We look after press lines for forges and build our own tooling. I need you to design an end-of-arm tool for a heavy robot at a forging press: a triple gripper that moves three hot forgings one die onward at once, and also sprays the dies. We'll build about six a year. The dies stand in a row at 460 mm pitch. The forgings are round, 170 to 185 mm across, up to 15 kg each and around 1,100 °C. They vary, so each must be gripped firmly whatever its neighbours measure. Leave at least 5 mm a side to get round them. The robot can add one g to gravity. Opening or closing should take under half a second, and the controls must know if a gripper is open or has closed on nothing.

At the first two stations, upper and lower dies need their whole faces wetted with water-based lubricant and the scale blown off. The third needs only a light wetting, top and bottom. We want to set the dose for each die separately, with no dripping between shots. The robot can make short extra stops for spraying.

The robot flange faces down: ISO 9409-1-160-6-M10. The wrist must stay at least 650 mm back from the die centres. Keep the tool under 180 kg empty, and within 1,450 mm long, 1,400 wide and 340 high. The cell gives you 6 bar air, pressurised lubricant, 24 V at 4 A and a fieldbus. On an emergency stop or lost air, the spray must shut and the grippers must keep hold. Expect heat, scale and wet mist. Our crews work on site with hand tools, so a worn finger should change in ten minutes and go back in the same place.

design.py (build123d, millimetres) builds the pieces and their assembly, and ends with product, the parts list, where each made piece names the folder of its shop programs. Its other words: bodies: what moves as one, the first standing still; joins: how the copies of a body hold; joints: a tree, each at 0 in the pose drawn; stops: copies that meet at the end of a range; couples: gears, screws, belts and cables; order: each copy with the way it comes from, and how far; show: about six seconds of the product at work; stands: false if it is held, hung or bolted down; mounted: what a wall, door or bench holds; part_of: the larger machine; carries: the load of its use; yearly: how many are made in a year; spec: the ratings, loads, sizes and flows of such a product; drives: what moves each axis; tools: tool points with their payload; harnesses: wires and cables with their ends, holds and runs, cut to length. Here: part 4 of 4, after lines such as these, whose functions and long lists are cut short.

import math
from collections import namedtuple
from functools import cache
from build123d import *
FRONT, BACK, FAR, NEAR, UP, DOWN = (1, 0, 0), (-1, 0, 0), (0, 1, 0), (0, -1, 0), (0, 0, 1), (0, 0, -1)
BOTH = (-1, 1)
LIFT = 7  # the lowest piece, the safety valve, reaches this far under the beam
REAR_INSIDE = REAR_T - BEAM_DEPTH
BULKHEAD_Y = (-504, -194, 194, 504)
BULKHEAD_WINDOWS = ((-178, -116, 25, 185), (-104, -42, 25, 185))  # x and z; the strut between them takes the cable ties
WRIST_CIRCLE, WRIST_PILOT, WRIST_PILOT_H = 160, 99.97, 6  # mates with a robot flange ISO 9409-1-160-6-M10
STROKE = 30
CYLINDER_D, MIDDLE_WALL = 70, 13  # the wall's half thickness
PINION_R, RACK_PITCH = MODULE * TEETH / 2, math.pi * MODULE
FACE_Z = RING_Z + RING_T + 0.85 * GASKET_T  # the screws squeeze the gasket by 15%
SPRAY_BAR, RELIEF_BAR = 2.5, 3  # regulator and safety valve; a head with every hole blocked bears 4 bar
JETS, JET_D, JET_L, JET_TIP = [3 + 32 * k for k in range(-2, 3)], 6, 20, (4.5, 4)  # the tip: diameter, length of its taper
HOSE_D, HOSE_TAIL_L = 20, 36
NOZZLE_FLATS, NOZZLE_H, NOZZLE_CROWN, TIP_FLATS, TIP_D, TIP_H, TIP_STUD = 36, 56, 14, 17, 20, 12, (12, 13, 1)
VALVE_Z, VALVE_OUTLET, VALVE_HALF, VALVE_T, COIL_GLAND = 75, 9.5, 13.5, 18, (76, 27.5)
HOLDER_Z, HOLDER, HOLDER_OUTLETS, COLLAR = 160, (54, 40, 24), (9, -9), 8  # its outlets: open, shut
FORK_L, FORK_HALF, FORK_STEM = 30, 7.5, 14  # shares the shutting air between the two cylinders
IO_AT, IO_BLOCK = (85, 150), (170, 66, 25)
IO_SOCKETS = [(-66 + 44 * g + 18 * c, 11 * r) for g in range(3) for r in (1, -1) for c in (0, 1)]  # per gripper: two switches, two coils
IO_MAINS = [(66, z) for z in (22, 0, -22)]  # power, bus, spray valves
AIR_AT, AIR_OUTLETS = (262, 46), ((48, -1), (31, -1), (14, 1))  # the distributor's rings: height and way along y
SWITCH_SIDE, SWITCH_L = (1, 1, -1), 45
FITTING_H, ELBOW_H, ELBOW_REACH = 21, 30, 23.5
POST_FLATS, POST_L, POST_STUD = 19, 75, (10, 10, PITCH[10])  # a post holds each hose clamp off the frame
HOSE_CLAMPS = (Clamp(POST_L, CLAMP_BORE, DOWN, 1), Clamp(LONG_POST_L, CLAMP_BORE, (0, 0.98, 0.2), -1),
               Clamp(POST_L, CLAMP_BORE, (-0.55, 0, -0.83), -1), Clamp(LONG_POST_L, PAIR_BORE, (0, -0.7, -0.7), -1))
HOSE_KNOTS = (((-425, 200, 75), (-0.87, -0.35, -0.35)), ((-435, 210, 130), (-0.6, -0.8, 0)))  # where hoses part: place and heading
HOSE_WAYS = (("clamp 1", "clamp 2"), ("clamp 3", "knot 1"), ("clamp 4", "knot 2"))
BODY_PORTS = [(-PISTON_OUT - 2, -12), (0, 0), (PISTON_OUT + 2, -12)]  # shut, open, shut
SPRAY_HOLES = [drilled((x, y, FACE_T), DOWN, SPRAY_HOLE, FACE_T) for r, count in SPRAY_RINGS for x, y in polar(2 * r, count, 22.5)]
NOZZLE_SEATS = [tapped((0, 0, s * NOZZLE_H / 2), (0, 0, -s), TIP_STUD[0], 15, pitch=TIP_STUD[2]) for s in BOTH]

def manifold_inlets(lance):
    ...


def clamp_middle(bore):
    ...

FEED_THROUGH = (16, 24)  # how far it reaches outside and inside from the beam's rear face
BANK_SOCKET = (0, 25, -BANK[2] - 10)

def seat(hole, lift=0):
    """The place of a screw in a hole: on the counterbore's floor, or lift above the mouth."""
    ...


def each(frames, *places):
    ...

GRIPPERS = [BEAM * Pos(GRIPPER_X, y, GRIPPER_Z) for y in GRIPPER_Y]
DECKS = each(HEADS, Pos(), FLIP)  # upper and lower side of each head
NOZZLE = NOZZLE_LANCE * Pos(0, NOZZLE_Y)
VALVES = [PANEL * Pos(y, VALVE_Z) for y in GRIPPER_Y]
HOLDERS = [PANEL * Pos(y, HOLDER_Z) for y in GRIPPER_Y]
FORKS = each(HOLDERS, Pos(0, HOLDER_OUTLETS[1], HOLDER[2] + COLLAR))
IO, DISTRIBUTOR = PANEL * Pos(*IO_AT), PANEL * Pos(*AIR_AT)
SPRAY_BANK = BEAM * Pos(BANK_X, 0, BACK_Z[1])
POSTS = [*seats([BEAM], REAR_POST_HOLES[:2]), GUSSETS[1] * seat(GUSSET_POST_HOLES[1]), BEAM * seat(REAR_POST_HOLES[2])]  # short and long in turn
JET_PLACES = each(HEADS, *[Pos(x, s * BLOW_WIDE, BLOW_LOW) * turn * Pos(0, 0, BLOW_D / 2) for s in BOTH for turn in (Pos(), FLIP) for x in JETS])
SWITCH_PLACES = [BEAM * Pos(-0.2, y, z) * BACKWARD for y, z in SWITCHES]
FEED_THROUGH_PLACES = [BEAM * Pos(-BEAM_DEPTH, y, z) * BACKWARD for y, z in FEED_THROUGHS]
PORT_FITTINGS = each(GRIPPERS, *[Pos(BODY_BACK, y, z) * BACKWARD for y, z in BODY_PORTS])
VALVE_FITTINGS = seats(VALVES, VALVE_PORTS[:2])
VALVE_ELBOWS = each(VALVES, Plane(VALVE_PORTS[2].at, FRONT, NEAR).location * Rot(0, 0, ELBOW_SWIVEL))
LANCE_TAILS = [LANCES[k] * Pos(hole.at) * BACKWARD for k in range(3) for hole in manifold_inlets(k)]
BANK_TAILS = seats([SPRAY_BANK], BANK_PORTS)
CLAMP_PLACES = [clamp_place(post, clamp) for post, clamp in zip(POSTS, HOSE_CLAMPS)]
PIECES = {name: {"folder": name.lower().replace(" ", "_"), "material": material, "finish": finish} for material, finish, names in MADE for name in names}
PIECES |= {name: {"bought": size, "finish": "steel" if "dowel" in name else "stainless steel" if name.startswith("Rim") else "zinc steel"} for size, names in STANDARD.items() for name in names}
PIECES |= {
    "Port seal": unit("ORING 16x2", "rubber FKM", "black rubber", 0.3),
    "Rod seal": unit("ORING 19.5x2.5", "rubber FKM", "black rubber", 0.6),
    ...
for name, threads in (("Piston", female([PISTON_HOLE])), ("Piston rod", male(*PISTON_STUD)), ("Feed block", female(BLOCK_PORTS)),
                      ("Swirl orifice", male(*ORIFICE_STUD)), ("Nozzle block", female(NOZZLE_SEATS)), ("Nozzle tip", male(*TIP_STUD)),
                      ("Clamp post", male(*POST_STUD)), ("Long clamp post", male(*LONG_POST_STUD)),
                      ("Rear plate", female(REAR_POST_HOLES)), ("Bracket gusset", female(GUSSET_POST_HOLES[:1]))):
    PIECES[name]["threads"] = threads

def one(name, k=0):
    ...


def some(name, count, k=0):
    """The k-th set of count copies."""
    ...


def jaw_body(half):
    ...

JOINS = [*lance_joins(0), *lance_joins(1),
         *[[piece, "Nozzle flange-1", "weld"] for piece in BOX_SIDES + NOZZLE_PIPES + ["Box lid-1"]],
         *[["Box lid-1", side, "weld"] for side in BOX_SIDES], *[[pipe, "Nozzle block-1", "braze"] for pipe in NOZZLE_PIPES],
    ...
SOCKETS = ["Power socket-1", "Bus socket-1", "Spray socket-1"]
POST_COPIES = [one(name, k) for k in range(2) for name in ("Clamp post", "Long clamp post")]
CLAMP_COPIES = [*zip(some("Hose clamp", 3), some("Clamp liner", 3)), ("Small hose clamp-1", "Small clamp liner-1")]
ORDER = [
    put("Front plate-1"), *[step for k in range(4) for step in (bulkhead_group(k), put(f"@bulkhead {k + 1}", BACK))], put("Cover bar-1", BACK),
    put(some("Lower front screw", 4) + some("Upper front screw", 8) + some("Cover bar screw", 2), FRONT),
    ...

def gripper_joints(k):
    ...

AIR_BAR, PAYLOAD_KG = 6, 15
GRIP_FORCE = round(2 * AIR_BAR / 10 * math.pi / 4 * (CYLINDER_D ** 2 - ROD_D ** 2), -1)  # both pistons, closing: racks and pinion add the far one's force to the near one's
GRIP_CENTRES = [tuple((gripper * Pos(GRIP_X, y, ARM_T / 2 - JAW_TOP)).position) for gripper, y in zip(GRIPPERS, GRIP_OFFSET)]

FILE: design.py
# Electrics. The robot's dress pack plugs into the rear plate: power, fieldbus, and 6 bar air; blow air and lubricant go to the valve bank,
#   and spray air to its regulator.
#   US, 24 V, fused at 2 A in the robot's cabinet, by the power lead: the fieldbus block (0.15 A) and, on its inputs, an "open" and a "shut" switch
#       for each gripper (0.01 A each), by that gripper's loom.
#   UA, 24 V, fused at 4 A, from the cell's two-channel safety relay, by the power lead: on the block's 0.5 A outputs two coils for each gripper
#       (0.13 A each), by that gripper's loom, and the bank's nine valves (0.17 A each), by the two spray leads.
#   The stop button is the cell's. It cuts UA: the spray valves spring shut, the gripper valves stay as they are, and the holding valves keep the grip.
#   On lost air the bank's own pressure switch breaks the common return of its nine valves (1.5 A), and they spring shut.
AIR_HOSE, SPRAY_HOSE = {"kind": "PU hose 8x6", "d": 8}, {"kind": "black rubber hose 20x10", "d": HOSE_D}
CYLINDER_HOSE = AIR_HOSE | {"kind": "PTFE hose 8x6"}  # it ends on the hot gripper, and holds the grip's air
LOOM_X, LOOM_Z = BULKHEAD_WINDOWS[1][0] + 5.2, 95  # the looms rise along the bulkheads' struts, and are tied to them
POWER_CORES = [["US", "1", "1", "brown", 0.25], ["UA", "2", "2", "white", 2], ["0VS", "3", "3", "blue", 0.25], ["0VA", "4", "4", "black", 2]]
BUS_CORES = [[net, str(pin), str(pin), colour, 0.02] for pin, (net, colour) in enumerate((("TD+", "yellow"), ("RD+", "white"), ("TD-", "orange"), ("RD-", "blue")), 1)]
SPRAY_CORES = [[f"SPRAY{pin}" if pin < 10 else "0VA", str(pin), str(pin), colour, 0.17 if pin < 10 else 0.51]
               for pin, colour in enumerate("brown blue white green pink yellow black grey red violet grey-pink red-blue".split(), 1)]
LOOM_STARTS = ([(-105, 10, 105), (-95, -160, 60)], [], [(-98, 160, 65)])
LOOM_WAYS = (([], [], [(-110, -260, 125), (-140, -450, 102), (-165, -475, 102)], [(-95, -215, 130), (-140, -235, 125)]),
             ([], [], [(-120, 50, 105), (-135, -100, 100), (-140, -150, 102), (-165, -175, 102)], [(-120, 78, 115), (-150, 62, 100)]),
             ([], [], [(-95, 215, 130), (-140, 235, 125)], [(-110, 260, 125), (-140, 450, 102), (-165, 475, 102)]))
AIR_LOOPS = ([], [], [(-145, 325, 44), (-70, 365, 40), (-125, 400, 34)])  # the last valve stands close to the distributor, and its hose comes round in a loop
SPRAY_LEAD_WAYS = ([], [(-330, 130, 80), (-400, 140, 30), (-475, 110, 10)])  # to its tie on the far gusset's post, and on
CUT_LENGTHS = {"Air supply 1": [612], "Air supply 2": [306], "Air supply 3": [295],
               **{f"Valve hose {k + 1}{port}": [22.5] for k in range(3) for port in "AB"},
               **{f"Cylinder hose {k + 1}{port}": [length] for k in range(3) for port, length in zip("ABC", (132, 143, 132))},
               "Loom 1": [320, 325, 300, 310, 95, 130, 375, 185], "Loom 2": [75, 95, 350, 155], "Loom 3": [190, 190, 170, 165, 95, 130, 185, 375],
               "Power lead": [130], "Bus lead": [100], "Spray lead": [73], "Outer spray lead": [86, 335],
               "Spray hoses 1": [205, 223, 236, 215, 187, 255, 227], "Spray hoses 2": [270, 160, 225, 162, 221, 131, 108], "Spray hoses 3": [228, 138, 250, 159, 136]}


def end(on, by, place, at=(0, 0, 0), out=UP, **more):
    """A harness's end; at and out are given in the piece that it sits on."""
    mouth = (place * Pos(at)).position
    return {"on": on, "by": by, "at": tuple(mouth), "out": tuple((place * Pos(at) * Pos(out)).position - mouth), **more}


def spot(x, y, z):
    return x, y, z + LIFT


def harness(name, after, ends, holds, runs, cables):
    """Each run is (from, points on the way, to), and may end in its cover."""
    return {"name": name, "after": after, "ends": ends, "holds": holds, "cables": cables,
            "runs": [{"via": [a, length, *[spot(*p) for p in points], b], **({"cover": cover[0]} if cover else {})} for (a, points, b, *cover), length in zip(runs, CUT_LENGTHS[name])]}


def lead(name, cable, first, last, *points, after="Rear screw-1"):
    return harness(name, after, {"a": first, "b": last}, {}, [("a", points, "b")], [cable | {"from": "a", "to": "b"}])


def air_hoses(k):
    height, way = AIR_OUTLETS[k]
    holder = one("Holding valve", k)
    near, far = (end(one("Hose fork", k), "fitting", FORKS[k], (s * FORK_HALF, 0, FORK_L)) for s in BOTH)
    outlets = (near, end(holder, "fitting", HOLDERS[k], (0, HOLDER_OUTLETS[0], HOLDER[2] + COLLAR)), far)
    return [lead(f"Air supply {k + 1}", AIR_HOSE, end("Air distributor-1", "fitting", DISTRIBUTOR, (way * ELBOW_REACH, 0, height), (way, 0, 0)),
                 end(one("Push-in elbow", k), "fitting", VALVE_ELBOWS[k], (ELBOW_REACH, 0, ELBOW_H), FRONT),
                 *[(REAR_INSIDE + height, y, AIR_AT[1]) for y in BULKHEAD_Y[2:k:-1]], *AIR_LOOPS[k]),
            *[lead(f"Valve hose {k + 1}{'AB'[i]}", AIR_HOSE, end(one("Push-in fitting", 9 + 2 * k + i), "fitting", VALVE_FITTINGS[2 * k + i], (0, 0, FITTING_H)),
                   end(holder, "fitting", HOLDERS[k], (s * VALVE_OUTLET, -HOLDER[1] / 2 - COLLAR, VALVE_T / 2), NEAR), after=holder) for i, s in enumerate(BOTH)],
            *[lead(f"Cylinder hose {k + 1}{'ABC'[i]}", CYLINDER_HOSE, outlet,
                   end(one("Push-in fitting", 3 * k + i), "fitting", PORT_FITTINGS[3 * k + i], (0, 0, FITTING_H))) for i, outlet in enumerate(outlets)]]


def gripper_loom(k):
    names = ("open", "shut", "release", "grip")
    ends = {f"io {name}": end("Fieldbus block-1", "M8 4", IO, (*at, IO_BLOCK[2]), keyed="numbered sleeves") for name, at in zip(names, IO_SOCKETS[4 * k:])}
    ends |= {name: end(one("Inductive switch", 2 * k + i), "M8 4", SWITCH_PLACES[2 * k + i], (0, 0, SWITCH_L), keyed="numbered sleeves") for i, name in enumerate(names[:2])}
    ends |= {name: end(one("Gripper valve", k), "lead", VALVES[k], (s * COIL_GLAND[0], COIL_GLAND[1], VALVE_T / 2), (s, 0, 0)) for s, name in zip(BOTH, names[2:])}
    cores = {name: [["US", "1", "1", "brown", 0.01], ["0VS", "3", "3", "blue", 0.01], [f"{name.upper()}{k + 1}", "4", "4", "black", 0.01]] for name in names[:2]}
    cores |= {name: [[f"{name.upper()}{k + 1}", "4", "1", "brown", 0.13], ["0VA", "3", "2", "blue", 0.13]] for name in names[2:]}
    cables = [{"kind": f"{len(cores[name])}x0.25 PUR cable", "d": 4, "from": f"io {name}", "to": name, "cores": cores[name]} for name in names]
    if k == 1:  # the middle gripper shares the block's bay
        return harness("Loom 2", "Rear screw-1", ends, {}, [(f"io {name}", points, name) for name, points in zip(names, LOOM_WAYS[k])], cables)
    strut = 1 + k // 2
    tie = {"tie": one("Bulkhead", strut), "at": spot(LOOM_X, BULKHEAD_Y[strut], LOOM_Z), "along": UP}
    runs = [(f"io {name}", LOOM_STARTS[k], "tie") for name in names] + [("tie", points, name) for name, points in zip(names, LOOM_WAYS[k])]
    return harness(f"Loom {k + 1}", "Rear screw-1", ends, {"tie": tie}, runs, cables)


def main_leads():
    kinds = {"Power": ("M12 4", "4x0.75 PUR cable", 6.4, POWER_CORES), "Bus": ("M12 4", "4x0.34 screened star-quad data cable", 6.5, BUS_CORES),
             "Spray": ("M12 12", "12x0.14 PUR cable", 5.8, SPRAY_CORES)}
    leads = []
    for k, (name, (plug, kind, d, cores)) in enumerate(kinds.items()):
        cable, socket, keyed = {"kind": kind, "d": d, "cores": cores}, SOCKETS[k], ("A-coded", "D-coded", "12 pins")[k]
        leads.append(lead(f"{name} lead", cable, end("Fieldbus block-1", plug, IO, (*IO_MAINS[k], IO_BLOCK[2]), exit=FAR, keyed=keyed),
                          end(socket, plug, FEED_THROUGH_PLACES[k], (0, 0, -FEED_THROUGH[1]), DOWN, exit=NEAR, keyed=keyed)))
    ends = {"a": end(socket, plug, FEED_THROUGH_PLACES[2], (0, 0, FEED_THROUGH[0])), "b": end("Spray valve bank-1", plug, SPRAY_BANK, BANK_SOCKET, DOWN, exit=FAR)}
    tie = {"tie": POST_COPIES[2], "at": tuple(POSTS[2].position + Vector(POST_FLATS / 2 + 4.5, POST_L - 20)), "along": NEAR}
    runs = [("a", SPRAY_LEAD_WAYS[0], "tie"), ("tie", SPRAY_LEAD_WAYS[1], "b")]
    return [*leads, harness("Outer spray lead", POST_COPIES[2], ends, {"tie": tie}, runs, [cable | {"from": "a", "to": "b"}])]


HOSE_HOLDS = {f"knot {k + 1}": {"at": spot(*at), "along": along} for k, (at, along) in enumerate(HOSE_KNOTS)}
HOSE_HOLDS |= {f"clamp {k + 1}": {"at": tuple((place * Pos(0, 0, clamp_middle(clamp.bore))).position), "along": clamp.along, "by": liner, "after": one("Clamp screw", k)}
               for k, (clamp, place, (_, liner)) in enumerate(zip(HOSE_CLAMPS, CLAMP_PLACES, CLAMP_COPIES))}


def spray_hoses(k):
    """From the lance's manifold, through its clamps on the frame, to its valves."""
    names, ends, runs, cables = HOSE_WAYS[k], {}, [], []
    for i in range(len(manifold_inlets(k))):
        hose = 3 * k + i
        ends[f"lance {i + 1}"] = end(one("Hose tail", hose), "fitting", LANCE_TAILS[hose], (0, 0, HOSE_TAIL_L))
        ends[f"valve {i + 1}"] = end(one("Hose tail", len(LANCE_TAILS) + hose), "fitting", BANK_TAILS[hose], (0, 0, HOSE_TAIL_L))
        runs += [(f"lance {i + 1}", [], names[0]), (names[-1], [], f"valve {i + 1}")]
        cables.append(SPRAY_HOSE | {"from": f"valve {i + 1}", "to": f"lance {i + 1}"})
    runs += [(name, [], following, "white ties") for name, following in zip(names, names[1:])]
    return harness(f"Spray hoses {k + 1}", "Lance screw-12", ends, {name: HOSE_HOLDS[name] for name in names}, runs, cables)


HARNESSES = [*[hose for k in range(3) for hose in air_hoses(k)], *[gripper_loom(k) for k in range(3)], *main_leads(), *[spray_hoses(k) for k in range(3)]]


def flow(medium, inlet, outlet, bore, bar=AIR_BAR):
    return {"of": medium, "bar": bar, "in": tuple(inlet.position), "out": tuple(outlet.position), "bore": bore}


TAIL_MOUTHS = each(LANCE_TAILS, Pos(0, 0, HOSE_TAIL_L - 3))
# One of each kind: the mist of water-based die lubricant to a round head and to the nozzle, blow air, and the air that shuts a gripper.
FLOWS = [flow("air with water mist", TAIL_MOUTHS[0], DECKS[0] * Pos(0, 0, FACE_Z - 1) * Pos(SPRAY_HOLES[0].at), 1, SPRAY_BAR),
         flow("air with water mist", TAIL_MOUTHS[7], NOZZLE * seat(NOZZLE_SEATS[1], TIP_H - 1), 1, SPRAY_BAR),
         flow("air", TAIL_MOUTHS[2], JET_PLACES[0] * Pos(0, 0, JET_L - 1), 1.2),
         flow("air", PORT_FITTINGS[0] * Pos(0, 0, FITTING_H - 2), GRIPPERS[0] * Pos(6 - CYLINDER_D / 2, *BODY_PORTS[0]), 3)]

product = {
    "name": "Triple forging gripper with die-spray lances",
    "yearly": 6,
    "part_of": "heavy industrial robot at a forging press",
    "stands": False,
    "mounted": ["Wrist adapter-1"],  # by the robot's six M10 screws and its dowel, which are left out with the robot
    "pieces": PIECES,
    "bodies": {"frame": ["Wrist adapter-1"],
               **{f"{('near', 'far')[h % 2]} jaw {h // 2 + 1}": jaw_body(h) for h in range(6)},
               **{f"pinion {k + 1}": [one("Pinion", k), *some("Pinion bush", 2, k)] for k in range(3)}},
    "joins": JOINS,
    "joints": [joint for k in range(3) for joint in gripper_joints(k)],
    "couples": [couple for k in range(3) for couple in (
        {"follows": f"pinion {k + 1}", "drive": f"grip {k + 1}", "ratio": math.degrees(1 / PINION_R), "between": [one("Pinion", k), one("Rack rod", 2 * k)]},
        {"follows": f"counter grip {k + 1}", "drive": f"pinion {k + 1}", "ratio": math.radians(PINION_R), "between": [one("Rack rod", 2 * k + 1), one("Pinion", k)]})],
    "stops": [{"joint": f"grip {k + 1}", "at": at, "between": [one("Piston", 2 * k), other]}
              for k in range(3) for at, other in ((0, one("Cylinder cover", 2 * k)), (STROKE, one("Gripper body", k)))],
    "drives": [{"joint": f"grip {k + 1}", "by": [one("Gripper body", k), one("Piston", 2 * k)], "rated": GRIP_FORCE, "peak": GRIP_FORCE, "speed": 100} for k in range(3)],
    "tools": [{"on": one("Grip insert", 2 * k), "at": at, "payload_kg": PAYLOAD_KG} for k, at in enumerate(GRIP_CENTRES)],
    "carries": [{"on": some("Grip insert", 2, k), "newtons": 10 * PAYLOAD_KG} for k in range(3)],
    "order": ORDER,
    "harnesses": HARNESSES,
    "show": [*[{"move": {f"grip {k + 1}": STROKE}, "seconds": 0.7} for k in range(3)],
             *[{"move": {f"grip {k + 1}": at for k in range(3)}, "seconds": 1.3} for at in (0, STROKE, 0)]],
    "spec": {"grams": 150000,
             "volts": 24,
             "mates": [["Wrist adapter-1", f"PCD {WRIST_CIRCLE}"]],
             "work": [{"drive": f"grip {k + 1}", "by": "fluid", "out": f"counter grip {k + 1}", "travel": STROKE} for k in range(3)],
             "loads": [{"on": "Grip insert-1", "newtons": GRIP_FORCE / 2, "way": NEAR}, {"in": "Gripper body-1", "bar": AIR_BAR}, {"in": "Face plate-1", "bar": RELIEF_BAR}],
             "flows": FLOWS},
}
